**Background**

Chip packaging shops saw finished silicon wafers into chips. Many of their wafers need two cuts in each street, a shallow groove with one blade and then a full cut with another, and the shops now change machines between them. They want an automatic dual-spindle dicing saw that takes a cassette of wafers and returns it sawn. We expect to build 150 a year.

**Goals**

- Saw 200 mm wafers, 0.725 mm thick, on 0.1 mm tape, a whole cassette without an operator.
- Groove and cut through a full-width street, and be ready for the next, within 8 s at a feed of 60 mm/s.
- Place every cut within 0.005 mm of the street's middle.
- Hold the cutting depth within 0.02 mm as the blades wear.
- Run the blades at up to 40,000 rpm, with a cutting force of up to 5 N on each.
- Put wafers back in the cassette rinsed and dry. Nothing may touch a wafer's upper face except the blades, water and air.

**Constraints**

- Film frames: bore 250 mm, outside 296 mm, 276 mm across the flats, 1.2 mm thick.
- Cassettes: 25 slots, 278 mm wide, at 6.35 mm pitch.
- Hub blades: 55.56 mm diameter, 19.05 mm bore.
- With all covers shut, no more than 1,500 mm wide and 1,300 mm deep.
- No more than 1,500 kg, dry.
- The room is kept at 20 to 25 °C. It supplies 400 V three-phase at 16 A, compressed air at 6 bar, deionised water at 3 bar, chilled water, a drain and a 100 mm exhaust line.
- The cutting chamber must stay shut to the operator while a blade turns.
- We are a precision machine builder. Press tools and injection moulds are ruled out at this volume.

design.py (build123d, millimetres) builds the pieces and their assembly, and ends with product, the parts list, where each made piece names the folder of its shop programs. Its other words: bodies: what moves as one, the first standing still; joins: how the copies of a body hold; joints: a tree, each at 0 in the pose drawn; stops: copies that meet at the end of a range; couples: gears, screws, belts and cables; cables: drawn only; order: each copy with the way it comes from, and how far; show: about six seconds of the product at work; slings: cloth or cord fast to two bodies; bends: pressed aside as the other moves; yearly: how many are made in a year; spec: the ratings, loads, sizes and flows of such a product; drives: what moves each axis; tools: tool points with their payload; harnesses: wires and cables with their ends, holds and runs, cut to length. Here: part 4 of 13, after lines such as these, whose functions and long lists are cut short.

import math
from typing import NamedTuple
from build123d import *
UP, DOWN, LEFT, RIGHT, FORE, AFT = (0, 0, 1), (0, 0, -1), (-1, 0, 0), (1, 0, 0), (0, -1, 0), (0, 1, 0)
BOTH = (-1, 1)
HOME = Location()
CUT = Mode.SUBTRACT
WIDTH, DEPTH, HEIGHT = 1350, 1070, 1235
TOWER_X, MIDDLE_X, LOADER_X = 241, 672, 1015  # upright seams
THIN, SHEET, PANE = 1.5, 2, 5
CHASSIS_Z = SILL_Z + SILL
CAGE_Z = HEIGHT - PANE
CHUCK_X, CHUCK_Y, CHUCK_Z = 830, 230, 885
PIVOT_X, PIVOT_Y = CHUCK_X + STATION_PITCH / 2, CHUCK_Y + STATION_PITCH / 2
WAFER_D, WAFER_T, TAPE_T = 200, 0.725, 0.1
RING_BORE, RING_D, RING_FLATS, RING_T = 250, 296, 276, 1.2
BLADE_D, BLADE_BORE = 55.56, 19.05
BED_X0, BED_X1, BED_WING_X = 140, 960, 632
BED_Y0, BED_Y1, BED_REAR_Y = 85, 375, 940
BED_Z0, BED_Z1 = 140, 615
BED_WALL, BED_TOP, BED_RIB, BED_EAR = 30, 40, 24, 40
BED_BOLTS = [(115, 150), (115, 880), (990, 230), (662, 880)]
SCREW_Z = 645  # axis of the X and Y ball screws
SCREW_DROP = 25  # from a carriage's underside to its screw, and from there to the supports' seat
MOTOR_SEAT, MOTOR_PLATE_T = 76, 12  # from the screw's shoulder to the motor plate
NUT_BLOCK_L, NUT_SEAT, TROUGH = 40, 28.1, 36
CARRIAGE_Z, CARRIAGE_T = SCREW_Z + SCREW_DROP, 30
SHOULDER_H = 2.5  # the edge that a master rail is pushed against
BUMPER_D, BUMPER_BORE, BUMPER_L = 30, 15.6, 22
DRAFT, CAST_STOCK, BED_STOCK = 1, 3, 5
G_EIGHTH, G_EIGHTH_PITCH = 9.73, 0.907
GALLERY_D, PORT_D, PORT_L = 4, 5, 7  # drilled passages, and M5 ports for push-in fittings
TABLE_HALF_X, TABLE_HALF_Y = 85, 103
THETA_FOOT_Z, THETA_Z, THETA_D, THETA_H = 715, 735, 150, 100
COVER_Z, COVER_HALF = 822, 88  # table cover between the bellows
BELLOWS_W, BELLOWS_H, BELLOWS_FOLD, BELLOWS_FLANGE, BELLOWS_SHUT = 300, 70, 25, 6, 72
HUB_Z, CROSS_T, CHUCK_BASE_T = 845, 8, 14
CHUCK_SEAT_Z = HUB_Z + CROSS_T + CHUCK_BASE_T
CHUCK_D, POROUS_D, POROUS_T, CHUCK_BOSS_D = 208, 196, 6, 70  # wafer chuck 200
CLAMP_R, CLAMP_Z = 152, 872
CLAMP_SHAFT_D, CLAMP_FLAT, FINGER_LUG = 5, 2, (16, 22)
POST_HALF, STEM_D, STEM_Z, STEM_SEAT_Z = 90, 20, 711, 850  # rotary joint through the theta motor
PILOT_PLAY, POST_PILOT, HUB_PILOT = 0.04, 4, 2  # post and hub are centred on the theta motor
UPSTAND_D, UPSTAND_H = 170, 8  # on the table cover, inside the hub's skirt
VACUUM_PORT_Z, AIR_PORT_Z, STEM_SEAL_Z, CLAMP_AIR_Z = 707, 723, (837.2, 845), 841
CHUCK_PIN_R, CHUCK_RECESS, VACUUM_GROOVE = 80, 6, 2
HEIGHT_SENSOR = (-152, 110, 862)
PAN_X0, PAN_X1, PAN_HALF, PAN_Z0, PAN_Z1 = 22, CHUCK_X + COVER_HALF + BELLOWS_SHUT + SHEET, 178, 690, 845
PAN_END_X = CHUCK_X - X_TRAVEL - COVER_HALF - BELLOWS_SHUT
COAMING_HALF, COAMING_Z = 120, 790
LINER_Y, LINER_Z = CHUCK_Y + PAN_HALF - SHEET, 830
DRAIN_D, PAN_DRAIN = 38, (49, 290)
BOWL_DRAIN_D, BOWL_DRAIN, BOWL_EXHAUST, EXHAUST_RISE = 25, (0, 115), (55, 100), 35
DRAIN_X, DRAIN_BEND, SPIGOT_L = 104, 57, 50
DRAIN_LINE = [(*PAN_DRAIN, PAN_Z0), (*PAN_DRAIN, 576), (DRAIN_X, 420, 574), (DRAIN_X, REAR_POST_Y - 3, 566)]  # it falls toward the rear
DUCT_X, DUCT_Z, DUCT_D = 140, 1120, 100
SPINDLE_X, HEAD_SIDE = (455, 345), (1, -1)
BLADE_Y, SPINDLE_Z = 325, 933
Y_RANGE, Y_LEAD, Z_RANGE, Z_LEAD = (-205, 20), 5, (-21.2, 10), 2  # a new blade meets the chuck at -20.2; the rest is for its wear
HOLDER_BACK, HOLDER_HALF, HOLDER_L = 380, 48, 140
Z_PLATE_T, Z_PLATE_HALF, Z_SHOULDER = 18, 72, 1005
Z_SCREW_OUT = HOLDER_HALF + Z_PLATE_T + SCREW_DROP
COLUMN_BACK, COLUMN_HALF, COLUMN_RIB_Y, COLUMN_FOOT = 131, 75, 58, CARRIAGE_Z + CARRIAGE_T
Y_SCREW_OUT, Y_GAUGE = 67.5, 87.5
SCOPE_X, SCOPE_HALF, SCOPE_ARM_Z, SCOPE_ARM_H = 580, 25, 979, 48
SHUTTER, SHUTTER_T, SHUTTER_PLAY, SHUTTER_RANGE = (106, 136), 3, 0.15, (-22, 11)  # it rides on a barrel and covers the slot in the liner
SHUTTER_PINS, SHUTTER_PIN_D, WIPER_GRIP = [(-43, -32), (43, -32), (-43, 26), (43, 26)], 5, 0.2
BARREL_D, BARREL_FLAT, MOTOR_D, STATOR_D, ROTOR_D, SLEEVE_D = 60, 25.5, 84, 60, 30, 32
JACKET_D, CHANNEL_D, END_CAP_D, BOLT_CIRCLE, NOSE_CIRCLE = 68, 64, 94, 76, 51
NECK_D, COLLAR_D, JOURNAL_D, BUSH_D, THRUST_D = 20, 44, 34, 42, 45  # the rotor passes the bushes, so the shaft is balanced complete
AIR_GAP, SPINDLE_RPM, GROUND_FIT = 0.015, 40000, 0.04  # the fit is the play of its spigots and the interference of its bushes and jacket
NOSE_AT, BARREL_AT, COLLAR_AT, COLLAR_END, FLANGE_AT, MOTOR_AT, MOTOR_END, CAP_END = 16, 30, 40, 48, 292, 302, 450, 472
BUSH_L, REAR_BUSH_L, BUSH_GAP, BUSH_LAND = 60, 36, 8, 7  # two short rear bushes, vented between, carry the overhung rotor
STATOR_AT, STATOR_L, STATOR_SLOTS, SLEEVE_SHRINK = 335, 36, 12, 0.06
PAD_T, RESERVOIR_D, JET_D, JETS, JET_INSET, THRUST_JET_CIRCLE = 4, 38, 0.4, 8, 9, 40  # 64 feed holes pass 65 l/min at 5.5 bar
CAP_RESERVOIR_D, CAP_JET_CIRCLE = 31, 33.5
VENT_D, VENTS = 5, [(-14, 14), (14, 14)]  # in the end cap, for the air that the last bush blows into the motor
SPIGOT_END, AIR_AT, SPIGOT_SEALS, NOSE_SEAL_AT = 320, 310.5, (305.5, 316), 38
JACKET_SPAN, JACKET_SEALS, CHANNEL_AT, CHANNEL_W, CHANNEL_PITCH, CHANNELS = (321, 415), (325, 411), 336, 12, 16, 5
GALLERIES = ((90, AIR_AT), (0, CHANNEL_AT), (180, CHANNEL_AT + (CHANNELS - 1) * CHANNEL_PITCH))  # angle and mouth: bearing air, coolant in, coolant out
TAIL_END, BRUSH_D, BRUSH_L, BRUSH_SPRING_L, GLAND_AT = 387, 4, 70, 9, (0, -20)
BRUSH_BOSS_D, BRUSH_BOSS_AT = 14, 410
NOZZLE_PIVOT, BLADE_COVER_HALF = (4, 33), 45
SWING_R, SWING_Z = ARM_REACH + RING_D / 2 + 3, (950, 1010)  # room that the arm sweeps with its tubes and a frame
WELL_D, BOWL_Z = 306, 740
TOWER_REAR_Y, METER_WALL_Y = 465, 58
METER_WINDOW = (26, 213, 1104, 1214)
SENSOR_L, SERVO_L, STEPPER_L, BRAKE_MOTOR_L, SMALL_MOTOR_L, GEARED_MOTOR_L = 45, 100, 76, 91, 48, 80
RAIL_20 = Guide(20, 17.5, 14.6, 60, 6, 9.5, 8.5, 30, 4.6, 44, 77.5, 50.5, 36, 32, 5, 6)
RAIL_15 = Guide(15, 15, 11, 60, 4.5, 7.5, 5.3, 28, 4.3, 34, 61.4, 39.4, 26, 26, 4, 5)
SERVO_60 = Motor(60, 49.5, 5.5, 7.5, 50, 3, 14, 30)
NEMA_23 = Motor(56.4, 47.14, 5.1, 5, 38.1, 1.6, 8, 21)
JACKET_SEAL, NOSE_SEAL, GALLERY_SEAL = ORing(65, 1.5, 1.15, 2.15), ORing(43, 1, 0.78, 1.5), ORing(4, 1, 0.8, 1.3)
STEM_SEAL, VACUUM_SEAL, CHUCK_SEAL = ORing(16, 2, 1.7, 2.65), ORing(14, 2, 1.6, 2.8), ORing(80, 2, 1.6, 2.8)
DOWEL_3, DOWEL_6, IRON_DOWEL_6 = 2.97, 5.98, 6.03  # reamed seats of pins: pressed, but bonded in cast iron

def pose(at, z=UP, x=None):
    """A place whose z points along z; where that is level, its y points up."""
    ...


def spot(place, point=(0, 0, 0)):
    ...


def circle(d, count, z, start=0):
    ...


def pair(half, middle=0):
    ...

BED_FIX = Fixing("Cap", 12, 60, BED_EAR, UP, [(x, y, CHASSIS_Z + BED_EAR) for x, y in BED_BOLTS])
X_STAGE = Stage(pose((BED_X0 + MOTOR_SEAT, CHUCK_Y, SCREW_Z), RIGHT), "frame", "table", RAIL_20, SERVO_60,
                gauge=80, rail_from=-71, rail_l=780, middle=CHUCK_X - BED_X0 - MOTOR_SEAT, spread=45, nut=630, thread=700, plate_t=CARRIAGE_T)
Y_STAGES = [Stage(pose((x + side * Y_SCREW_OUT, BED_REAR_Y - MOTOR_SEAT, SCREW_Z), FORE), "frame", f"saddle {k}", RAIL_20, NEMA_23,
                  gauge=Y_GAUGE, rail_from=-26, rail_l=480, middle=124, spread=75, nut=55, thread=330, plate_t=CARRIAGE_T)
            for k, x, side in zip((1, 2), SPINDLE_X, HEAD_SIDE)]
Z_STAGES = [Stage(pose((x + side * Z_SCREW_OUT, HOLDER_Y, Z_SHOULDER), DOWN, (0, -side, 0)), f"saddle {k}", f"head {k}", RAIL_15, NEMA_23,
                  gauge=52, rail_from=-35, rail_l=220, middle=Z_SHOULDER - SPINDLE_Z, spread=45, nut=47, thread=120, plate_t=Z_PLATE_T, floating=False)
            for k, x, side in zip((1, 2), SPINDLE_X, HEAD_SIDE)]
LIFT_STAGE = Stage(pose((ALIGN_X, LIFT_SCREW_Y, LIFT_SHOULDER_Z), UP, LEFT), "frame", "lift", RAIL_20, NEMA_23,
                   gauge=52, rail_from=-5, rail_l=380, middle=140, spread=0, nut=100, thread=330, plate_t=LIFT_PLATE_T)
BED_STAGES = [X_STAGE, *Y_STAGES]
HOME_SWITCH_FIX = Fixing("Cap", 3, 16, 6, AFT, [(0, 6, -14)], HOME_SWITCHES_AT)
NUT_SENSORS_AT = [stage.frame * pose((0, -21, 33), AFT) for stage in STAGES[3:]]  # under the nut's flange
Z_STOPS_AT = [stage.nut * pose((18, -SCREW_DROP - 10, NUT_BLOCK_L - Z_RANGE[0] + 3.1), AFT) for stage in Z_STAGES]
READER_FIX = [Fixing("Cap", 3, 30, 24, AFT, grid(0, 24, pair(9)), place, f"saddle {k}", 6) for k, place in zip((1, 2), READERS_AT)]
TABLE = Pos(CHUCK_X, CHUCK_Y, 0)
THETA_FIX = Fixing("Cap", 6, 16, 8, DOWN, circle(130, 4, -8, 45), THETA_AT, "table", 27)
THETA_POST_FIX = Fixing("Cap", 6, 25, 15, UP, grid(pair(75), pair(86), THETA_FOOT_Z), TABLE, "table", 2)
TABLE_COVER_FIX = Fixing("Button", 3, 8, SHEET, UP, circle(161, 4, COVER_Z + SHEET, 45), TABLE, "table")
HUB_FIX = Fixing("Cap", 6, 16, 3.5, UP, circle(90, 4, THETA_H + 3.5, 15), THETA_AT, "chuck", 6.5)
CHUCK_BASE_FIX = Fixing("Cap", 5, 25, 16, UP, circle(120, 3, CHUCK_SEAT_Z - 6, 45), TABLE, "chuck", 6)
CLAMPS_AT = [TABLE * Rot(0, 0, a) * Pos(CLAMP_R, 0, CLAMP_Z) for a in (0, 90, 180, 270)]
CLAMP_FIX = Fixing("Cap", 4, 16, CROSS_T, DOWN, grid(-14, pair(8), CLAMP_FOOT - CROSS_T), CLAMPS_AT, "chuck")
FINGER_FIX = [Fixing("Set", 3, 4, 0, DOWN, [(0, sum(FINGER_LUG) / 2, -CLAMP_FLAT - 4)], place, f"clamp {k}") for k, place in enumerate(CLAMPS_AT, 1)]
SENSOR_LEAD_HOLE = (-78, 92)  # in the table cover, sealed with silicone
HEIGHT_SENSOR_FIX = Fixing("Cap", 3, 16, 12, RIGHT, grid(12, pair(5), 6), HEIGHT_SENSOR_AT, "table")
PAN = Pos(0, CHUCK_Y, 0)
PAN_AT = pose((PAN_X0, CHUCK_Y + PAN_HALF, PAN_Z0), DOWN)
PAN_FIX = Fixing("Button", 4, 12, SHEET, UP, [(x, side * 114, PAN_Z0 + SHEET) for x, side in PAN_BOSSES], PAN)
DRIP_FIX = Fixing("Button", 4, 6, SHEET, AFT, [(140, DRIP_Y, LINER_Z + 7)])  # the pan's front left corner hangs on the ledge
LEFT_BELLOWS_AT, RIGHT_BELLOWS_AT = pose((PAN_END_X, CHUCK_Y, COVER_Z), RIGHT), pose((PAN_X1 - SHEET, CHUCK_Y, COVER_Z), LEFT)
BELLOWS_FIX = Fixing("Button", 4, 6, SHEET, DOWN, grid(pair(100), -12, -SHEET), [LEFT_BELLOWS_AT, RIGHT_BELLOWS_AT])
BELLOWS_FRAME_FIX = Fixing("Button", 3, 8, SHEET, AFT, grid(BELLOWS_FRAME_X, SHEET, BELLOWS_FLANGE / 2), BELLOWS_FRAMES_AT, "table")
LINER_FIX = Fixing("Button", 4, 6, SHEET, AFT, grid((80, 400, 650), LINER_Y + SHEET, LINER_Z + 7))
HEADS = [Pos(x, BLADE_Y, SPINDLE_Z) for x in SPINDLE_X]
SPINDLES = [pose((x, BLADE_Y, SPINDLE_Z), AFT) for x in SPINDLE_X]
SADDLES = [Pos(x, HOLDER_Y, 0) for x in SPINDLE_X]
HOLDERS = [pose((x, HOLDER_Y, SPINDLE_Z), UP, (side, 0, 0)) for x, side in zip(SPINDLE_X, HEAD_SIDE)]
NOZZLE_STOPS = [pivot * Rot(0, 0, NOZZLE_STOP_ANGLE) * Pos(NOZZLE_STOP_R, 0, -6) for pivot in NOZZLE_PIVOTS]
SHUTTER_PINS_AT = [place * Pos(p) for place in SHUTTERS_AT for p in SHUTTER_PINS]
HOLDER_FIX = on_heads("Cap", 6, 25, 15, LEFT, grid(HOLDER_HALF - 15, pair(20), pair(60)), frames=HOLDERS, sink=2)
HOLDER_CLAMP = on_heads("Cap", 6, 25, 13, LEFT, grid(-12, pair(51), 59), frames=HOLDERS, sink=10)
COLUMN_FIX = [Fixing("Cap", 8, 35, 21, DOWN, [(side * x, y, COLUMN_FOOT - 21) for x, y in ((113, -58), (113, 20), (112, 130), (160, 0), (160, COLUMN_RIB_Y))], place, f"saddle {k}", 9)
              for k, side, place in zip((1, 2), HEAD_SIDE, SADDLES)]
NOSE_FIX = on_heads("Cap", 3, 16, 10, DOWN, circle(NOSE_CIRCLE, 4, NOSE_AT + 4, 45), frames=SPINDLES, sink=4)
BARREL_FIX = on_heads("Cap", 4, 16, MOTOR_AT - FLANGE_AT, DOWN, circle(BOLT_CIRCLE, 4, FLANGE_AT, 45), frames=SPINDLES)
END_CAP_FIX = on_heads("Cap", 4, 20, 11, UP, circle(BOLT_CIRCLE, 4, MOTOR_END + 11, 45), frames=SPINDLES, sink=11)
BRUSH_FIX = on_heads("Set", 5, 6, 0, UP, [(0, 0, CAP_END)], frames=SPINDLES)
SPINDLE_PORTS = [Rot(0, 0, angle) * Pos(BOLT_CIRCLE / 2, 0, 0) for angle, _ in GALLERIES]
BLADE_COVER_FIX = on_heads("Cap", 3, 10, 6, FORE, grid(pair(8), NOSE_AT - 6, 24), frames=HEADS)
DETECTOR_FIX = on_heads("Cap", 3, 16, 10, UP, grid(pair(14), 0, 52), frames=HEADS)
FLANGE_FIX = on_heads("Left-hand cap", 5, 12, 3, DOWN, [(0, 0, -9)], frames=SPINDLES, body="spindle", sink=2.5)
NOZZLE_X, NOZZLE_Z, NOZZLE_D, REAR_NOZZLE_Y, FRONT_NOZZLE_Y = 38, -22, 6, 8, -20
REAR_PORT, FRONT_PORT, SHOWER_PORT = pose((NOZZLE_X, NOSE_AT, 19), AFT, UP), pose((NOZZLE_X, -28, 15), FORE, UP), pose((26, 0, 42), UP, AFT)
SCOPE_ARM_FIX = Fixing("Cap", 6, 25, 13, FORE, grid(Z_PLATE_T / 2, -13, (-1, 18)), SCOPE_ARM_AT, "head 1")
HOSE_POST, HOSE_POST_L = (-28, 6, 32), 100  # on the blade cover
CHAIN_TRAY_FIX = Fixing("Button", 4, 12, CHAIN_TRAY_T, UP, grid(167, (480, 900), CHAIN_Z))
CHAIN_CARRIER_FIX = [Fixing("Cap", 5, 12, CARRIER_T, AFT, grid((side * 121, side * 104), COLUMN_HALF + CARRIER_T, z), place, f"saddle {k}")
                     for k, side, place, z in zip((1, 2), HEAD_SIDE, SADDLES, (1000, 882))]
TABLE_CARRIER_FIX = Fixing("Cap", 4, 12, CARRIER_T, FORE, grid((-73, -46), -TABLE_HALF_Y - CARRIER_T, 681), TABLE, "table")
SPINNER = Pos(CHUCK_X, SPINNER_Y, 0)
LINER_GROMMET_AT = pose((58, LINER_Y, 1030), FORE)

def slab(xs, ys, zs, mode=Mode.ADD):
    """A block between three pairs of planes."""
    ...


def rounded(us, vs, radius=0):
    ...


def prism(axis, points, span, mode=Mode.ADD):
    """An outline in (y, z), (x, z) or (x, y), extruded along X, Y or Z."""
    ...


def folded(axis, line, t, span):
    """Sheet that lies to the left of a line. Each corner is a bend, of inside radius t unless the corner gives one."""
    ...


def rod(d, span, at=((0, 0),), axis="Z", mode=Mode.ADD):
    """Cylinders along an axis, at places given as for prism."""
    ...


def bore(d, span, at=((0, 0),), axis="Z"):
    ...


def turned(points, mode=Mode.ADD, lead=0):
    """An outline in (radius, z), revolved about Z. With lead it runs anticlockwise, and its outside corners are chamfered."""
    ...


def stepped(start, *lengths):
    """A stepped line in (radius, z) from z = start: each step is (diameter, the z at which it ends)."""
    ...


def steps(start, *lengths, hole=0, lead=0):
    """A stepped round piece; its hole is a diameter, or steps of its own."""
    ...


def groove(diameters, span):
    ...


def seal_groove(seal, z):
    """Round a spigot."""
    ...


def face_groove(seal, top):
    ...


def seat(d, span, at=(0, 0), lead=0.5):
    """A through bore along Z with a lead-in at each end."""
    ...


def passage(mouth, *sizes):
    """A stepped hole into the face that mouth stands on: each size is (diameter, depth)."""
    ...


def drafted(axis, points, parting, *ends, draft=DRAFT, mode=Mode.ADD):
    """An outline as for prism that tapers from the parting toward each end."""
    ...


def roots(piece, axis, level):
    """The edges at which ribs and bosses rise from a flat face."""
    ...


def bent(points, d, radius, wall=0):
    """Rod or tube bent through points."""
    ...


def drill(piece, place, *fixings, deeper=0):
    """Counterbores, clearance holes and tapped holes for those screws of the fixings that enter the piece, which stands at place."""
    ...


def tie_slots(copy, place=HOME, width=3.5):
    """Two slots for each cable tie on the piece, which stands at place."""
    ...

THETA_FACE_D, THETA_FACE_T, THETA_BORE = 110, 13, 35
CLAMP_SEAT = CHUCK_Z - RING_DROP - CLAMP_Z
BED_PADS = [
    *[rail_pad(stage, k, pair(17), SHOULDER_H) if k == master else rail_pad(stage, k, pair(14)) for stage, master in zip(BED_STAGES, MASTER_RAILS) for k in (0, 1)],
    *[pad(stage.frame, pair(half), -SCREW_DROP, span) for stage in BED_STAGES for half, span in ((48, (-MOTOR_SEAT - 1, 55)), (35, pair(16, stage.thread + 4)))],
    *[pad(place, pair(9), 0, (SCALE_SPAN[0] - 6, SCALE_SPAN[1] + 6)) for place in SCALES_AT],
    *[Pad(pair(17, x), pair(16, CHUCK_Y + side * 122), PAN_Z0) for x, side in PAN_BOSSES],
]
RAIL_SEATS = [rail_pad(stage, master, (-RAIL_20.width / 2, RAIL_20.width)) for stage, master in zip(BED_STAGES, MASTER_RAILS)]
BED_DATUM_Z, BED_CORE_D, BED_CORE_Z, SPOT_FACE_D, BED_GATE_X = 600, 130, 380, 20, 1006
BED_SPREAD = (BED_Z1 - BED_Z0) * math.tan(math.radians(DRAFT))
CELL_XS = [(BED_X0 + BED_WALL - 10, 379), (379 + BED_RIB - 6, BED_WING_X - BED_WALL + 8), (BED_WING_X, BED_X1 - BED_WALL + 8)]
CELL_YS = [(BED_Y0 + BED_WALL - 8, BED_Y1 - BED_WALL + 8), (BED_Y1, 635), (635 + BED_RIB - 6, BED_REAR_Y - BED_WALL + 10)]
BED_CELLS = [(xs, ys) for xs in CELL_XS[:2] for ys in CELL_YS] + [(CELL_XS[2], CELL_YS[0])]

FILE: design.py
def bed_block():
    """The outside of the bed as cast, with stock on its pads, its ears and its two datum edges."""
    x0, x1, wing = BED_X0 - BED_STOCK - BED_SPREAD, BED_X1 + BED_SPREAD, BED_WING_X + BED_SPREAD
    y0, y1, rear = BED_Y0 - BED_SPREAD, BED_Y1 + BED_SPREAD, BED_REAR_Y + BED_STOCK + BED_SPREAD
    with BuildPart() as block:
        drafted("Z", [(x, y, 20) for x, y in ((x0, y0), (x1, y0), (x1, y1), (wing, y1), (wing, rear), (x0, rear))], BED_Z0, BED_Z1)
        for xs, ys, z in BED_PADS:
            drafted("Z", rounded(xs, ys, 6), BED_Z1, z + BED_STOCK, draft=2)
        fillet(roots(block, "Z", BED_Z1), 3)
        for (x, y), side in zip(BED_BOLTS, (1, 1, -1, -1)):
            ear = rounded(sorted((x - side * 20, x + side * 32)), pair(45, y), 8)
            drafted("Z", ear, BED_Z0, CHASSIS_Z + BED_EAR + 2, draft=2)
            fillet(block.edges(Select.NEW).filter_by_position(Axis.Z, BED_Z0 + 1, BED_Z1), 3)
            drafted("Z", ear, BED_Z0, CHASSIS_Z - BED_STOCK, draft=2)
    return block.part


def bed_hollow():
    """Seven cells, open below, and the core holes between them, which also take the slings."""
    with BuildPart() as hollow:
        for xs, ys in BED_CELLS:
            drafted("Z", rounded(xs, ys, 30), BED_Z0, BED_Z1 - BED_TOP)
        fillet(hollow.edges().group_by(Axis.Z)[-1], 15)
        rod(BED_CORE_D, (BED_X0 - 60, BED_X1 + 60), [(sum(CELL_YS[0]) / 2, BED_CORE_Z)], "X")
        rod(BED_CORE_D, (BED_X0 - 60, BED_WING_X + 60), [(sum(ys) / 2, BED_CORE_Z) for ys in CELL_YS[1:]], "X")
        rod(BED_CORE_D, (BED_Y0 - 60, BED_REAR_Y + 60), [(sum(xs) / 2, BED_CORE_Z) for xs in CELL_XS[:2]], "Y")
        rod(BED_CORE_D, (BED_Y0 - 60, BED_Y1 + 60), [(sum(CELL_XS[2]) / 2, BED_CORE_Z)], "Y")
    return hollow.part


BED_FIXINGS = [PAN_FIX, CHAIN_TRAY_FIX, HOME_SWITCH_FIX, *[f for stage in BED_STAGES for f in (stage.rail_screws, stage.support_screws, stage.plate_screws)]]


def make_bed():
    """An L-shaped ribbed box."""
    with BuildPart() as bed:
        add(bed_block())
        add(bed_hollow(), mode=CUT)
        slab((0, BED_GATE_X), (0, DEPTH), (CHASSIS_Z, HEIGHT), Mode.INTERSECT)
        for xs, ys, z in BED_PADS + RAIL_SEATS:
            slab(xs, ys, (z, z + 2 * BED_STOCK), CUT)
        slab((0, BED_X0), (0, DEPTH), (BED_DATUM_Z, SCREW_Z), CUT)  # datum edges, which carry the motor plates
        slab((0, WIDTH), (BED_REAR_Y, DEPTH), (BED_DATUM_Z, SCREW_Z), CUT)
        bore(SPOT_FACE_D, (CHASSIS_Z + BED_EAR, CHASSIS_Z + BED_EAR + BED_STOCK), BED_BOLTS)
        drill(bed, HOME, BED_FIX, *BED_FIXINGS)
    return bed.part

# ---------------------------------------------------------------- X axis, theta, chuck and chamber


def make_nut_block():
    with BuildPart() as block:
        slab(pair(26), (-20, SCREW_DROP), (0, NUT_BLOCK_L))
        seat(NUT_SEAT, (0, NUT_BLOCK_L))
        drill(block, X_STAGE.nut, X_STAGE.nut_screws, X_STAGE.nut_block_screws)
    return block.part


def make_screw_bumper():
    with BuildPart() as bumper:  # the nut runs onto it beyond its travel
        turned([(BUMPER_BORE / 2, 0), (BUMPER_D / 2, 0), (BUMPER_D / 2 - 2, BUMPER_L, 2), (BUMPER_BORE / 2, BUMPER_L)])
    return bumper.part


def motor_plate(stage, motor):
    with BuildPart() as plate:
        prism("Z", rounded(pair(46), (-40, 30), 4), (0, MOTOR_PLATE_T))
        seat(motor.pilot + 0.1, (0, MOTOR_PLATE_T))
        drill(plate, stage.motor, stage.plate_screws, stage.motor_screws, deeper=2)
    return plate.part


def make_servo_plate():
    return motor_plate(X_STAGE, SERVO_60)


def make_stepper_plate():
    return motor_plate(LIFT_STAGE, NEMA_23)


def make_x_table():
    with BuildPart() as table:
        prism("Z", rounded(pair(TABLE_HALF_X), pair(TABLE_HALF_Y), 5), (CARRIAGE_Z, CARRIAGE_Z + CARRIAGE_T))
        drill(table, TABLE, X_STAGE.block_screws, X_STAGE.nut_block_screws, THETA_POST_FIX, TABLE_CARRIER_FIX)
    return table.part


POST_BASE_Z, POST_PARTING, POST_BORE, POST_PAD_HALF, POST_PAD_Z = CARRIAGE_Z + CARRIAGE_T, THETA_FOOT_Z + 2, THETA_D + 4, 22, 776
POST_SIDES = (-POST_HALF - 1, POST_HALF - 2)
STEM_VACUUM_D, STEM_AIR_D, STEM_AIR_R = 6, 2.5, 5.7


def theta_post_casting():
    flange, top, r = POST_PARTING, COVER_Z + CAST_STOCK, THETA_D / 2 + 9
    hollow, floor = POST_BORE / 2 - 2, THETA_Z + CAST_STOCK
    with BuildPart() as casting:
        drafted("Z", rounded(pair(POST_HALF), pair(TABLE_HALF_Y - 5), 8), flange, POST_BASE_Z - CAST_STOCK)
        turned([(0, flange), (r + 2, flange), (r, top), (hollow, top), (hollow - 3, floor, 5), (0, floor)])
        fillet(roots(casting, "Z", flange), 3)
        drafted("Z", rounded((-POST_HALF - 5, -r + 6), pair(POST_PAD_HALF), 4), flange, POST_BASE_Z - CAST_STOCK, POST_PAD_Z)  # pad for the ports
    return casting.part


def make_theta_post():
    """Its floor carries the stem of the rotary joint."""
    with BuildPart() as post:
        add(theta_post_casting())
        slab(POST_SIDES, pair(DEPTH), (POST_BASE_Z, COVER_Z), Mode.INTERSECT)
        passage(Pos(0, 0, COVER_Z), (POST_BORE, COVER_Z - THETA_Z - POST_PILOT), (THETA_D + PILOT_PLAY, COVER_Z - THETA_Z))
        passage(Pos(0, 0, THETA_Z), (STEM_D, THETA_Z - STEM_Z), (STEM_VACUUM_D, THETA_Z - VACUUM_PORT_Z + 2.5))
        for z in (VACUUM_PORT_Z, AIR_PORT_Z):
            passage(pose((POST_SIDES[0], 0, z), LEFT), (PORT_D, PORT_L), (GALLERY_D, POST_HALF))
        bore(25, (POST_SIDES[0], 0), [(0, THETA_Z + 22)], "X")  # cable way
        drill(post, TABLE, THETA_FIX, THETA_POST_FIX, TABLE_COVER_FIX)
    return post.part


def make_rotary_stem():
    """Stands in the post, and the hub turns on its seals: vacuum rises through its middle, air for the clamps beside it."""
    with BuildPart() as stem:
        turned([(0, STEM_Z), *stepped(STEM_Z, (STEM_D - PILOT_PLAY, THETA_Z)), *stepped(THETA_Z + 3, (STEM_D - 0.2, STEM_SEAT_Z - 1)), (0, STEM_SEAT_Z - 1)], lead=1)
        bore(STEM_VACUUM_D, (STEM_Z, STEM_SEAT_Z))
        bore(STEM_AIR_D, (STEM_Z, CLAMP_AIR_Z + 2), [(STEM_AIR_R, 0)])
        for z in (AIR_PORT_Z, CLAMP_AIR_Z):
            groove((STEM_D - 3, STEM_D), pair(1.5, z))
            passage(pose((STEM_D / 2, 0, z), RIGHT), (2, STEM_D / 2 - STEM_AIR_R))
        for z in STEM_SEAL_Z:
            seal_groove(STEM_SEAL, z)
    return stem.part


def make_sensor_bracket():
    x, y, z = HEIGHT_SENSOR
    with BuildPart() as bracket:
        folded("Y", [(x - 3, z + 14), (x - 3, COVER_Z + SHEET), (-70, COVER_Z + SHEET)], 3, pair(10, y))
        drill(bracket, TABLE, HEIGHT_SENSOR_FIX)
    return bracket.part


def make_table_cover():
    half, top = BELLOWS_W / 2 + 2 * SHEET, COVER_Z + SHEET
    with BuildPart() as cover:
        folded("X", [(half, COVER_Z - BELLOWS_H), (half, top), (-half, top), (-half, COVER_Z - BELLOWS_H)], SHEET, pair(COVER_HALF + BELLOWS_FLANGE + 2))
        bore(THETA_D + 1, (COVER_Z, top))
        bore(5.5, (COVER_Z, top), [SENSOR_LEAD_HOLE])
        drill(cover, TABLE, TABLE_COVER_FIX, BELLOWS_FRAME_FIX)
    return cover.part


def make_cover_upstand():
    """Seal-welded to the cover; with the hub's skirt over it, it keeps the water from the theta motor."""
    with BuildPart() as collar:
        steps(COVER_Z + SHEET, (UPSTAND_D + 2 * THIN, COVER_Z + SHEET + UPSTAND_H), hole=UPSTAND_D)
    return collar.part


VACUUM_D, HUB_RIM, HUB_BOSS = 8, UPSTAND_D + 12, 40


def make_theta_hub():
    under, rim = THETA_Z + THETA_H, HUB_RIM
    with BuildPart() as hub:  # its skirt laps the cover's upstand
        steps(COVER_Z + 3, (rim, HUB_Z), (HUB_BOSS - 0.05, HUB_Z + CROSS_T), hole=[(rim - 6, under - HUB_PILOT), (THETA_FACE_D + PILOT_PLAY, under), (STEM_D, STEM_SEAT_Z), (VACUUM_D, HUB_Z + CROSS_T)], lead=0.5)
        face_groove(VACUUM_SEAL, HUB_Z + CROSS_T)
        for angle in (0, 90, 180, 270):  # air to the clamps
            passage(Rot(0, 0, angle) * pose((rim / 2, 0, CLAMP_AIR_Z), RIGHT), (PORT_D, PORT_L), (3, rim / 2 - 5))
        drill(hub, TABLE, HUB_FIX, CHUCK_BASE_FIX)
    return hub.part


def make_clamp_cross():
    with BuildPart() as cross:
        with BuildSketch(Plane.XY.offset(HUB_Z)) as plan:
            Circle(70)
            for angle in (0, 90):
                RectangleRounded(2 * CLAMP_R + 16, 30, 3, rotation=angle)
            fillet(plan.vertices().filter_by(lambda corner: math.hypot(corner.X, corner.Y) < CLAMP_R / 2), 10)
            Circle(HUB_BOSS / 2, mode=CUT)
        extrude(amount=CROSS_T)
        drill(cross, TABLE, CHUCK_BASE_FIX, CLAMP_FIX)
    return cross.part


def make_clamp_finger():
    under = CLAMP_SEAT + TAPE_T + RING_T
    with BuildPart() as finger:
        prism("Z", [(-22, -15, 3), (-8, -15, 3), (-8, 16, 3.5), (6, 16), (6, 22), (-22, 22, 3)], (under, under + 2.5))
        slab(pair(6), FINGER_LUG, (-6, under))
        bore(CLAMP_SHAFT_D + 0.03, FINGER_LUG, axis="Y")
        drill(finger, CLAMPS_AT[0], FINGER_FIX[0])  # the set screw bears on the shaft's flat
    return finger.part


def make_chuck_base():
    with BuildPart() as base:
        steps(HUB_Z + CROSS_T, (CHUCK_D - 8, CHUCK_SEAT_Z), hole=[(VACUUM_D, CHUCK_SEAT_Z - CHUCK_RECESS), (CHUCK_BOSS_D, CHUCK_SEAT_Z)], lead=0.5)
        face_groove(CHUCK_SEAL, CHUCK_SEAT_Z)  # the vacuum inside it draws the chuck down with 400 N
        bore(DOWEL_3, (CHUCK_SEAT_Z - 8, CHUCK_SEAT_Z), [(CHUCK_PIN_R, 0)])
        drill(base, TABLE, CHUCK_BASE_FIX)
    return base.part


def vacuum_bed(top):
    """The recess for a porous plate, with ring and radial grooves in its floor."""
    floor = top - POROUS_T
    bore(POROUS_D + 0.1, (floor, top))
    for r in (30, 58, 86):
        turned(rounded(pair(2, r), (floor - VACUUM_GROOVE, floor)), CUT)
    with BuildSketch(Plane.XY.offset(floor), mode=Mode.PRIVATE) as spokes:
        for angle in (0, 90):
            SlotCenterToCenter(170, 4, rotation=angle)
    extrude(spokes.sketch, amount=-VACUUM_GROOVE, mode=CUT)


def make_chuck_body():
    with BuildPart() as body:
        steps(CHUCK_SEAT_Z - CHUCK_RECESS + 0.5, (CHUCK_BOSS_D - 0.05, CHUCK_SEAT_Z), (CHUCK_D, CHUCK_Z), hole=VACUUM_D, lead=0.5)
        vacuum_bed(CHUCK_Z)
        bore(3.1, (CHUCK_SEAT_Z, CHUCK_SEAT_Z + 5), [(CHUCK_PIN_R, 0)])
    return body.part


def make_porous_plate():
    with BuildPart() as plate:
        rod(POROUS_D, (-POROUS_T, 0))
    return plate.part


PAN_L, PAN_SECTION = PAN_X1 - PAN_X0, [(2 * PAN_HALF, PAN_Z0 - PAN_Z1), (2 * PAN_HALF, 0), (0, 0), (0, PAN_Z0 - PAN_Z1)]


def make_water_pan():
    """A channel, whose ends are closed by two seal-welded walls."""
    with BuildPart() as pan:
        folded("X", PAN_SECTION, SHEET, (SHEET, PAN_L - SHEET))
        left, step, right = (x - PAN_X0 for x in (85, 900, 970))
        rear, front, wide = *pair(TABLE_HALF_Y + 3, PAN_HALF), PAN_HALF + COAMING_HALF - 2  # wider where the table's lines pass
        prism("Z", [(x, y, 5) for x, y in ((left, rear), (right, rear), (right, front), (step, front), (step, wide), (left, wide))], (-SHEET, 0), CUT)
        bore(DRAIN_D - 3, (-SHEET, 0), [(PAN_DRAIN[0] - PAN_X0, CHUCK_Y + PAN_HALF - PAN_DRAIN[1])])
        drill(pan, PAN_AT, PAN_FIX, LINER_FIX, DRIP_FIX)
    return pan.part


def pan_wall(x):
    with BuildPart() as wall:
        prism("X", [(y, z, 0 if z else 2 * SHEET) for y, z in PAN_SECTION], (x, x + SHEET))
        drill(wall, PAN_AT, BELLOWS_FIX)
    return wall.part


def make_left_pan_wall():
    return pan_wall(0)


def make_right_pan_wall():
    return pan_wall(PAN_L - SHEET)


COAMINGS_AT = [PAN * Pos(PAN_END_X, y, PAN_Z0 + SHEET) for y in (-COAMING_HALF - SHEET, COAMING_HALF)]


def make_coaming():
    with BuildPart() as strip:
        length, height = PAN_X1 - SHEET - PAN_END_X, COAMING_Z - PAN_Z0 - SHEET
        prism("Y", [(0, 0), (length, 0), (length, height), (0, height)], (0, SHEET))
    return strip.part


def make_pan_end():
    with BuildPart() as plate:
        half, foot = BELLOWS_W / 2, COAMING_HALF + SHEET
        side = [(foot, PAN_Z0 + SHEET - COVER_Z), (foot, -BELLOWS_H), (half, -BELLOWS_H), (half, 0)]
        prism("Z", side + [(-x, y) for x, y in reversed(side)], (-SHEET, 0))
        drill(plate, LEFT_BELLOWS_AT, BELLOWS_FIX)
    return plate.part


BOWL_DRAIN_AT, BOWL_EXHAUST_AT = (SPINNER * Pos(*at, BOWL_Z) for at in (BOWL_DRAIN, BOWL_EXHAUST))


def make_drain_spigot(rise=0):
    """Its end is a strainer that keeps loose chips out of the hose."""
    with BuildPart() as spigot:
        steps(-SPIGOT_L, (BOWL_DRAIN_D, rise), lead=0.5)
        bore(BOWL_DRAIN_D - 2 * THIN, (SHEET - SPIGOT_L, rise))
        bore(6, (-SPIGOT_L, 0), circle(15, 6, 0))
    return spigot.part


def make_drain_pipe():
    with BuildPart() as pipe:
        bent(DRAIN_LINE, DRAIN_D, DRAIN_BEND, THIN)
    return pipe.part


def make_chamber_liner():
    left, front = PAN_X0 + SHEET, CHUCK_Y - PAN_HALF + 6
    with BuildPart() as liner:
        folded("Z", [(MIDDLE_X, LINER_Y), (left, LINER_Y), (left, front)], SHEET, (LINER_Z, CAGE_Z - 10))
        slab((0, 50), (0, METER_WALL_Y + 12), (METER_WINDOW[2] - 30, HEIGHT), CUT)
        low, high = Z_RANGE
        for x in SPINDLE_X:
            prism("Y", rounded(pair(BARREL_D / 2 + 2, x), (SPINDLE_Z + low - 32, SPINDLE_Z + high + 32), 31), pair(5, LINER_Y), CUT)
        prism("Y", rounded(pair(20, SCOPE_X), (SCOPE_ARM_Z + low - 26, SCOPE_ARM_Z + high + 42), 2), pair(5, LINER_Y), CUT)
        prism("Y", rounded((PIVOT_X - SWING_R, PIVOT_X), SWING_Z, 3), pair(5, LINER_Y), CUT)
        bore(DUCT_D - 3, pair(5, LINER_Y), [(DUCT_X, DUCT_Z)], "Y")
        passage(LINER_GROMMET_AT * Pos(0, 0, SHEET), (25, SHEET))
        tie_slots("Chamber liner-1")
        for place in SHUTTER_PINS_AT:
            passage(place, (4, SHEET))
        drill(liner, HOME, LINER_FIX)
    return liner.part


def barrel_section(play):
    with BuildSketch(mode=Mode.PRIVATE) as section:
        Circle(BARREL_D / 2 + play)
        with Locations((0, -BARREL_FLAT - play)):
            Rectangle(BARREL_D, BARREL_D, align=(Align.CENTER, Align.MAX), mode=CUT)
    return section.sketch


def make_shutter():
    """Slides on the liner with its spindle's Z axis."""
    low, high = SHUTTER_RANGE
    with BuildPart() as shutter:
        with BuildSketch():
            RectangleRounded(*SHUTTER, 6)
            add(barrel_section(SHUTTER_PLAY), mode=CUT)
            with Locations(*[(x, y - (low + high) / 2) for x, y in SHUTTER_PINS]):
                SlotOverall(high - low + SHUTTER_PIN_D, SHUTTER_PIN_D + 0.4, rotation=90, mode=CUT)
        extrude(amount=SHUTTER_T)
    return shutter.part


def make_barrel_wiper():
    """Bonded to the shutter; it hugs the barrel and strips the water off as it draws back."""
    with BuildPart() as wiper:
        with BuildSketch(Plane.XY.offset(SHUTTER_T)):
            Circle(BARREL_D / 2 + 8)
            add(barrel_section(-WIPER_GRIP), mode=CUT)
        extrude(amount=2)
    return wiper.part


def make_duct_spigot():
    with BuildPart() as spigot:
        steps(0, (DUCT_D, 60), hole=DUCT_D - 3)
    return spigot.part


# ---------------------------------------------------------------- cutting heads and air spindles


SADDLE_XS, SADDLE_YS = pair(Y_GAUGE + RAIL_20.block_w / 2 + 0.5, Y_SCREW_OUT), (-82, 152)


def saddle(k):
    with BuildPart() as plate:
        prism("Z", rounded(sorted(HEAD_SIDE[k] * x for x in SADDLE_XS), SADDLE_YS, 5), (CARRIAGE_Z, COLUMN_FOOT))
        drill(plate, SADDLES[k], Y_STAGES[k].block_screws, Y_STAGES[k].nut_block_screws, READER_FIX[k], COLUMN_FIX[k])
    return plate.part


def make_right_saddle():
    return saddle(0)


def make_left_saddle():
    return saddle(1)


COLUMN_PARTING, COLUMN_FACE, COLUMN_TOP = 112, Z_SCREW_OUT + RAIL_15.top - SCREW_DROP, Z_SHOULDER + MOTOR_SEAT
TROUGH_Z, CARRIER_PAD_Z, SLING_HOLE, SLING_D = 810, 860, (-35, 760), 24
Z_RAIL_EDGE = -Z_STAGES[0].gauge - RAIL_15.width / 2


def column_casting(k):
    """As cast, with two ribs behind it and a gusset toward the rear."""
    foot, front, outer = COLUMN_FOOT - CAST_STOCK - 2, COLUMN_FACE - SHOULDER_H - CAST_STOCK, SADDLE_XS[1] - 2
    rear, top, rib_top = COLUMN_HALF + CAST_STOCK - 1, COLUMN_TOP + CAST_STOCK + 1, 940
    with BuildPart() as casting:
        drafted("X", rounded((-COLUMN_HALF, rear), (foot, top), 3), COLUMN_PARTING, front, COLUMN_BACK)
        for y in (0, COLUMN_RIB_Y):
            drafted("X", rounded(pair(11, y), (foot + 0.5, rib_top), 3), COLUMN_BACK, outer, draft=1.5)
        fillet(casting.edges().filter_by(Axis.Z).filter_by(lambda edge: abs(edge.center().X - COLUMN_BACK) < 0.01 and abs(edge.center().Y) < COLUMN_RIB_Y + 12), 3)  # roots of the ribs
        prism("Y", [(COLUMN_BACK + 5, rib_top + 1), (outer + 1, COLUMN_FOOT + 25), (outer + 1, rib_top + 1)], pair(COLUMN_HALF), CUT)
        drafted("X", [(COLUMN_HALF - 4, foot), (146, foot), (146, COLUMN_FOOT + 25, 10), (COLUMN_HALF - 4, 850)], COLUMN_PARTING, *pair(11, COLUMN_PARTING))
        fillet(casting.edges().filter_by(lambda edge: edge.length > 100 and abs(edge.center().Y - rear) < 0.5 and 10 < abs(edge.center().X - COLUMN_PARTING) < 12), 3)  # and of the gusset
        if HEAD_SIDE[k] < 0:
            mirror(about=Plane.YZ, mode=Mode.REPLACE)
    return casting.part


def column(k):
    side, back, stage = HEAD_SIDE[k], SADDLES[k].inverse(), Z_STAGES[k]
    with BuildPart() as casting:
        add(column_casting(k))
        slab((side * (COLUMN_FACE - SHOULDER_H), side * WIDTH), pair(DEPTH), (COLUMN_FOOT, COLUMN_TOP), Mode.INTERSECT)
        slab((0, side * COLUMN_FACE), (Z_RAIL_EDGE, DEPTH), (0, HEIGHT), CUT)  # rail seats
        prism("X", rounded(pair(TROUGH), (TROUGH_Z, HEIGHT), 12), (0, side * (Z_SCREW_OUT + SCREW_DROP)), CUT)
        slab(pair(WIDTH), (COLUMN_HALF, DEPTH), (CARRIER_PAD_Z, HEIGHT), CUT)  # pad for the chain carrier
        bore(SLING_D, pair(WIDTH), [SLING_HOLE], "X")
        passage(back * NUT_SENSORS_AT[k + 1], (8, SENSOR_L))
        passage(back * Z_STOPS_AT[k] * Pos(0, 0, 10), (IRON_DOWEL_6, 20))
        drill(casting, SADDLES[k], COLUMN_FIX[k], stage.rail_screws, stage.support_screws, stage.plate_screws, CHAIN_CARRIER_FIX[k])
    return casting.part


def make_right_column():
    return column(0)


def make_left_column():
    return column(1)


def z_plate(k):
    with BuildPart() as plate:
        slab((HOLDER_HALF, HOLDER_HALF + Z_PLATE_T), pair(Z_PLATE_HALF), pair(Z_PLATE_HALF))
        drill(plate, HOLDERS[k], Z_STAGES[k].block_screws, Z_STAGES[k].nut_block_screws, HOLDER_FIX[k], SCOPE_ARM_FIX)
    return plate.part


def make_right_z_plate():
    return z_plate(0)


def make_left_z_plate():
    return z_plate(1)


HOLDER_PARTING, HOLDER_FLANGE, HOLDER_SLIT, HOLDER_BORE = HOLDER_HALF - 17, 70, 2, MOTOR_D + 0.02


def holder_casting():
    h, end = HOLDER_HALF, HOLDER_L / 2 + CAST_STOCK + 1
    with BuildPart() as casting:
        drafted("X", rounded(pair(end), pair(HOLDER_FLANGE), 3), HOLDER_PARTING, h + CAST_STOCK)
        drafted("X", rounded(pair(end), pair(h + 2), 3), HOLDER_PARTING, -h - 1)
        for s in BOTH:
            drafted("X", rounded(sorted((s * 32, s * (end - 1))), (h - 10, HOLDER_FLANGE - 1), 3), HOLDER_PARTING, -22)  # clamp lugs
            prism("Y", [(-h - 1, s * 32), (-h - 1, s * (h + 4)), (-29, s * (h + 4))], pair(HOLDER_L), CUT)
    return casting.part


def make_spindle_holder():
    half = HOLDER_L / 2
    with BuildPart() as holder:
        add(holder_casting())
        slab((-HOLDER_L, HOLDER_HALF), pair(half), pair(HOLDER_L), Mode.INTERSECT)
        bore(HOLDER_BORE, pair(half), axis="Y")
        slab(pair(HOLDER_SLIT / 2), pair(half), (0, HOLDER_FLANGE), CUT)
        drill(holder, HOLDERS[0], HOLDER_FIX[0], HOLDER_CLAMP[0])
    return holder.part


def wafer_flat():
    """The spindle's underside is cut back to clear the wafer."""
    slab(pair(BARREL_D), (-BARREL_D, -BARREL_FLAT), (0, FLANGE_AT - 8), CUT)


FRONT_BUSH_SEAT, REAR_BUSH_AT, BARREL_BORE = COLLAR_END + PAD_T, SPIGOT_END - REAR_BUSH_L, 36
INNER_BUSH_AT = REAR_BUSH_AT - BUSH_GAP - REAR_BUSH_L


def make_spindle_barrel():
    """Air comes in round its spigot, feeds the last bush, and runs forward along one gallery to the other two and the thrust cap."""
    gallery = NOSE_CIRCLE / 2
    with BuildPart() as barrel:
        steps(BARREL_AT, (BARREL_D, FLANGE_AT), (MOTOR_D - 1, MOTOR_AT), (JACKET_D - GROUND_FIT, SPIGOT_END), lead=0.5,
              hole=[(THRUST_D, FRONT_BUSH_SEAT), (BUSH_D, COLLAR_END + BUSH_L + 2), (BARREL_BORE, INNER_BUSH_AT), (BUSH_D, SPIGOT_END)])
        for z in SPIGOT_SEALS:
            seal_groove(JACKET_SEAL, z)
        groove((CHANNEL_D, JACKET_D), pair(2, AIR_AT))
        for z in (FRONT_BUSH_SEAT + 10, INNER_BUSH_AT + REAR_BUSH_L / 2):
            groove((BUSH_D - 1, NOSE_CIRCLE - 2), pair(2, z))
        bore(3, (0, JACKET_D), [(0, AIR_AT)], "Y")
        bore(GALLERY_D, (BARREL_AT, AIR_AT + 2.5), [(0, gallery)])
        prism("Z", rounded(pair(2.5), (0, gallery + 2.5), 2.4), (BARREL_AT, BARREL_AT + 5), CUT)
        for d, z in ((3, (COLLAR_AT + COLLAR_END) / 2), (GALLERY_D, INNER_BUSH_AT - 10), (GALLERY_D, REAR_BUSH_AT - BUSH_GAP / 2)):  # exhaust
            bore(d, pair(BARREL_D), [(0, z)], "X")
        wafer_flat()
        drill(barrel, SPINDLES[0], NOSE_FIX[0], BARREL_FIX[0])
    return barrel.part


def journal_jets(start, end):
    with Locations(*[Rot(0, 0, 360 * (k + 0.5) / JETS) for k in range(JETS // 2)]):
        bore(JET_D, pair(BUSH_D), [(0, start + JET_INSET), (0, end - JET_INSET)], "X")


def make_front_air_bush():
    """Journal bearing and rear thrust pad; its waist is the air reservoir."""
    end = COLLAR_END + BUSH_L
    with BuildPart() as bush:
        steps(COLLAR_END + AIR_GAP, (THRUST_D + GROUND_FIT, FRONT_BUSH_SEAT), (RESERVOIR_D, end - BUSH_LAND), (BUSH_D + GROUND_FIT, end), hole=JOURNAL_D + 2 * AIR_GAP, lead=0.5)
        journal_jets(COLLAR_END, end)
        bore(JET_D, (COLLAR_END, FRONT_BUSH_SEAT), circle(THRUST_JET_CIRCLE, JETS, 0))
    return bush.part


def make_rear_air_bush():
    with BuildPart() as bush:
        steps(REAR_BUSH_AT, (BUSH_D + GROUND_FIT, REAR_BUSH_AT + BUSH_LAND), (RESERVOIR_D, SPIGOT_END - BUSH_LAND), (BUSH_D + GROUND_FIT, SPIGOT_END), hole=JOURNAL_D + 2 * AIR_GAP, lead=0.5)
        journal_jets(REAR_BUSH_AT, SPIGOT_END)
    return bush.part


def make_thrust_cap():
    """The front thrust pad; its spent air leaves round the shaft's neck and keeps the water out."""
    with BuildPart() as cap:
        steps(NOSE_AT, (BARREL_D, BARREL_AT), (THRUST_D - GROUND_FIT, COLLAR_AT - AIR_GAP), hole=NECK_D + 0.1, lead=0.3)
        groove((CAP_RESERVOIR_D, THRUST_D), (BARREL_AT + 2, COLLAR_AT - PAD_T))
        seal_groove(NOSE_SEAL, NOSE_SEAL_AT)
        bore(JET_D, (COLLAR_AT - PAD_T, COLLAR_AT), circle(CAP_JET_CIRCLE, JETS, 0))
        wafer_flat()
        drill(cap, SPINDLES[0], NOSE_FIX[0], BLADE_COVER_FIX[0])
    return cap.part


NOSE_TAPER, NECK_AT = ((4.5, -5), (6, 12)), 13
RELIEF, RELIEF_R = 1, 0.8  # for the grinding wheel, at the thrust collar and the rotor's shoulder
SHAFT_STEPS = [(NECK_D, COLLAR_AT - 2), (NECK_D - 2 * RELIEF, COLLAR_AT), (COLLAR_D, COLLAR_END), (JOURNAL_D - 2 * RELIEF, COLLAR_END + 2), (JOURNAL_D, COLLAR_END + BUSH_L + 2),
               (JOURNAL_D - 1, INNER_BUSH_AT - 2), (JOURNAL_D, SPIGOT_END + 1), (ROTOR_D - 4, STATOR_AT), (NECK_D - 2 * RELIEF, STATOR_AT + 2), (NECK_D - 0.02, STATOR_AT + STATOR_L), (8, TAIL_END)]


def make_spindle_shaft():
    corners = [(NOSE_TAPER[1][0], NECK_AT), *stepped(NECK_AT, *SHAFT_STEPS)]
    line = [(r, z, RELIEF_R * any(level == z and rim > r + 2 * RELIEF for rim, level in corners)) for r, z in corners]  # the shoulders' roots are rounded
    with BuildPart() as shaft:
        turned([(0, NOSE_TAPER[0][1]), *NOSE_TAPER, *line, (0, TAIL_END)], lead=0.5)
        drill(shaft, SPINDLES[0], FLANGE_FIX[0])
    return shaft.part


def make_spindle_rotor():
    with BuildPart() as rotor:
        steps(STATOR_AT, (ROTOR_D, STATOR_AT + STATOR_L), hole=NECK_D)
    return rotor.part


def make_rotor_sleeve():
    with BuildPart() as sleeve:  # shrunk on, it holds the magnet in compression at full speed
        steps(STATOR_AT, (SLEEVE_D, STATOR_AT + STATOR_L), hole=ROTOR_D - SLEEVE_SHRINK)
    return sleeve.part


def make_spindle_stator():
    with BuildPart() as stator:
        with BuildSketch(Plane.XY.offset(STATOR_AT)):
            Circle(STATOR_D / 2 - 0.05)
            Circle(SLEEVE_D / 2 + 0.3, mode=CUT)
            with PolarLocations(21, STATOR_SLOTS):
                SlotOverall(8, 5.5, mode=CUT)
            with PolarLocations(17, STATOR_SLOTS):
                Rectangle(3, 1.6, mode=CUT)
        extrude(amount=STATOR_L)
    return stator.part


def make_stator_winding():
    with BuildPart() as winding:
        with BuildSketch(Plane.XY.offset(STATOR_AT)):
            with PolarLocations(21, STATOR_SLOTS):
                SlotOverall(7.8, 5.3)
        extrude(amount=STATOR_L)
        for end in (STATOR_AT - 12, STATOR_AT + STATOR_L):
            turned(rounded((16.8, 27), (end, end + 12)))
    return winding.part

JACKET_RIBS = [(CHANNEL_AT + (k + 0.5) * CHANNEL_PITCH, 1 if k % 2 else -1) for k in range(CHANNELS - 1)]  # middle, and the side on which the water crosses


def make_cooling_jacket():
    with BuildPart() as jacket:
        steps(JACKET_SPAN[0], (JACKET_D + GROUND_FIT, JACKET_SPAN[1]), hole=[(STATOR_D, STATOR_AT + STATOR_L), (STATOR_D - 2, JACKET_SPAN[1])], lead=0.5)
        for z in JACKET_SEALS:
            seal_groove(JACKET_SEAL, z)
        for k in range(CHANNELS):
            groove((CHANNEL_D, MOTOR_D), pair(CHANNEL_W / 2, CHANNEL_AT + k * CHANNEL_PITCH))
        for z, side in JACKET_RIBS:
            slab((side * (CHANNEL_D / 2 + 0.2), side * JACKET_D), pair(JACKET_D), pair(CHANNEL_PITCH / 2, z), CUT)
    return jacket.part


SCALLOP_D = 32


def make_motor_housing():
    wall = JACKET_D / 2
    with BuildPart() as housing:
        steps(MOTOR_AT, (MOTOR_D, MOTOR_END), hole=[(JACKET_D, JACKET_SPAN[1]), (CHANNEL_D, MOTOR_END)], lead=0.8)
        for port, (_, z) in zip(SPINDLE_PORTS, GALLERIES):
            turned([(wall, z - 3.5), (wall + 0.6, z - 2.2), (wall + 0.6, z + 2.2), (wall, z + 3.5)], CUT)  # the O-rings slide past the port untouched
            with Locations(port):
                bore(GALLERY_D, (z - 3, MOTOR_END))
                bore(SCALLOP_D, pair(2, z), [(-SCALLOP_D / 2, 0)])  # opens the gallery into the bore
        drill(housing, SPINDLES[0], BARREL_FIX[0], END_CAP_FIX[0])
    return housing.part


def make_spindle_end_cap():
    with BuildPart() as cap:
        steps(BRUSH_BOSS_AT, (BRUSH_BOSS_D, MOTOR_END - 3), (CHANNEL_D - 0.15, MOTOR_END), (END_CAP_D, CAP_END), lead=0.8)
        for port in SPINDLE_PORTS:
            passage(port * Pos(0, 0, CAP_END), (G_EIGHTH, 10), (3.5, CAP_END - MOTOR_END))
            passage(port * pose((0, 0, MOTOR_END), DOWN), (6.2, GALLERY_SEAL.deep))
        bore(16, (TAIL_END, CAP_END), [GLAND_AT])
        bore(VENT_D, (TAIL_END, CAP_END), VENTS)
        bore(BRUSH_D + 0.1, (TAIL_END, CAP_END))
        drill(cap, SPINDLES[0], END_CAP_FIX[0], BRUSH_FIX[0])
    return cap.part


BRUSH_WIRE = 0.35


def make_brush_spring():
    with BuildPart() as spring:
        steps(0, (BRUSH_D - 0.3, BRUSH_SPRING_L), hole=BRUSH_D - 0.3 - 2 * BRUSH_WIRE)
    return spring.part


FLANGE_NOSE, FLANGE_SEAT_AT, FLANGE_D, BLADE_HUB_T = -11.5, -4.2, 40, 4.5
BLADE_NUT_THREAD = (18, 1, FLANGE_NOSE, -6.2)  # left-handed, so that the cut tightens the nut


def make_blade_flange():
    with BuildPart() as flange:  # blade spindle 19.05
        steps(FLANGE_NOSE, (BLADE_NUT_THREAD[0], FLANGE_SEAT_AT), (BLADE_BORE - 0.01, 0), (FLANGE_D, 3), (18, 12), lead=0.5)
        groove((16.6, 20), (BLADE_NUT_THREAD[3], FLANGE_SEAT_AT))
        turned([(0, -6), (NOSE_TAPER[0][0], -6), *NOSE_TAPER, (0, NOSE_TAPER[1][1])], CUT)
        drill(flange, SPINDLES[0], FLANGE_FIX[0])
    return flange.part


def make_blade_nut():
    with BuildPart() as nut:
        steps(FLANGE_NOSE, (32, -BLADE_HUB_T), lead=0.5)
        bore(BLADE_NUT_THREAD[0], (FLANGE_NOSE, 0))
        bore(2.5, (FLANGE_NOSE, FLANGE_NOSE + 3), circle(25, 4, 0))  # for the pin spanner
    return nut.part


DETECTOR_WELL = (pair(6), (-10, 8), (28, 42))


def make_blade_cover():
    with BuildPart() as cover:
        prism("Y", [(-BLADE_COVER_HALF, 16), (-20, 6), (BLADE_COVER_HALF, 6), (BLADE_COVER_HALF, 42), (-BLADE_COVER_HALF, 42)], (-14, NOSE_AT))
        bore(BLADE_D + 5, (-14, NOSE_AT - 6), axis="Y")
        bore(NECK_D + 3, (0, NOSE_AT), axis="Y")
        prism("Z", rounded(*DETECTOR_WELL[:2], 2.5), DETECTOR_WELL[2], CUT)
        passage(pose((NOZZLE_X, REAR_NOZZLE_Y, 6), DOWN), (NOZZLE_D + 0.1, 8), (3, 14.5))
        passage(REAR_PORT, (PORT_D, 6), (2.5, NOSE_AT - REAR_NOZZLE_Y))
        passage(SHOWER_PORT, (PORT_D, PORT_L), (3, 18), (1.5, 29))  # its jet meets the blade's rim
        bore(4, (BLADE_COVER_HALF - 10, BLADE_COVER_HALF), [NOZZLE_PIVOT], "X")
        bore(DOWEL_3, (BLADE_COVER_HALF - 7, BLADE_COVER_HALF), [spot(HEADS[0].inverse() * NOZZLE_STOPS[0])[1:]], "X")
        bore(DOWEL_6, (HOSE_POST[2], 42), [HOSE_POST])
        drill(cover, HEADS[0], BLADE_COVER_FIX[0], DETECTOR_FIX[0])
    return cover.part


NOZZLE_ARM_T, NOZZLE_ARM_BORE = 7.5, 5.1
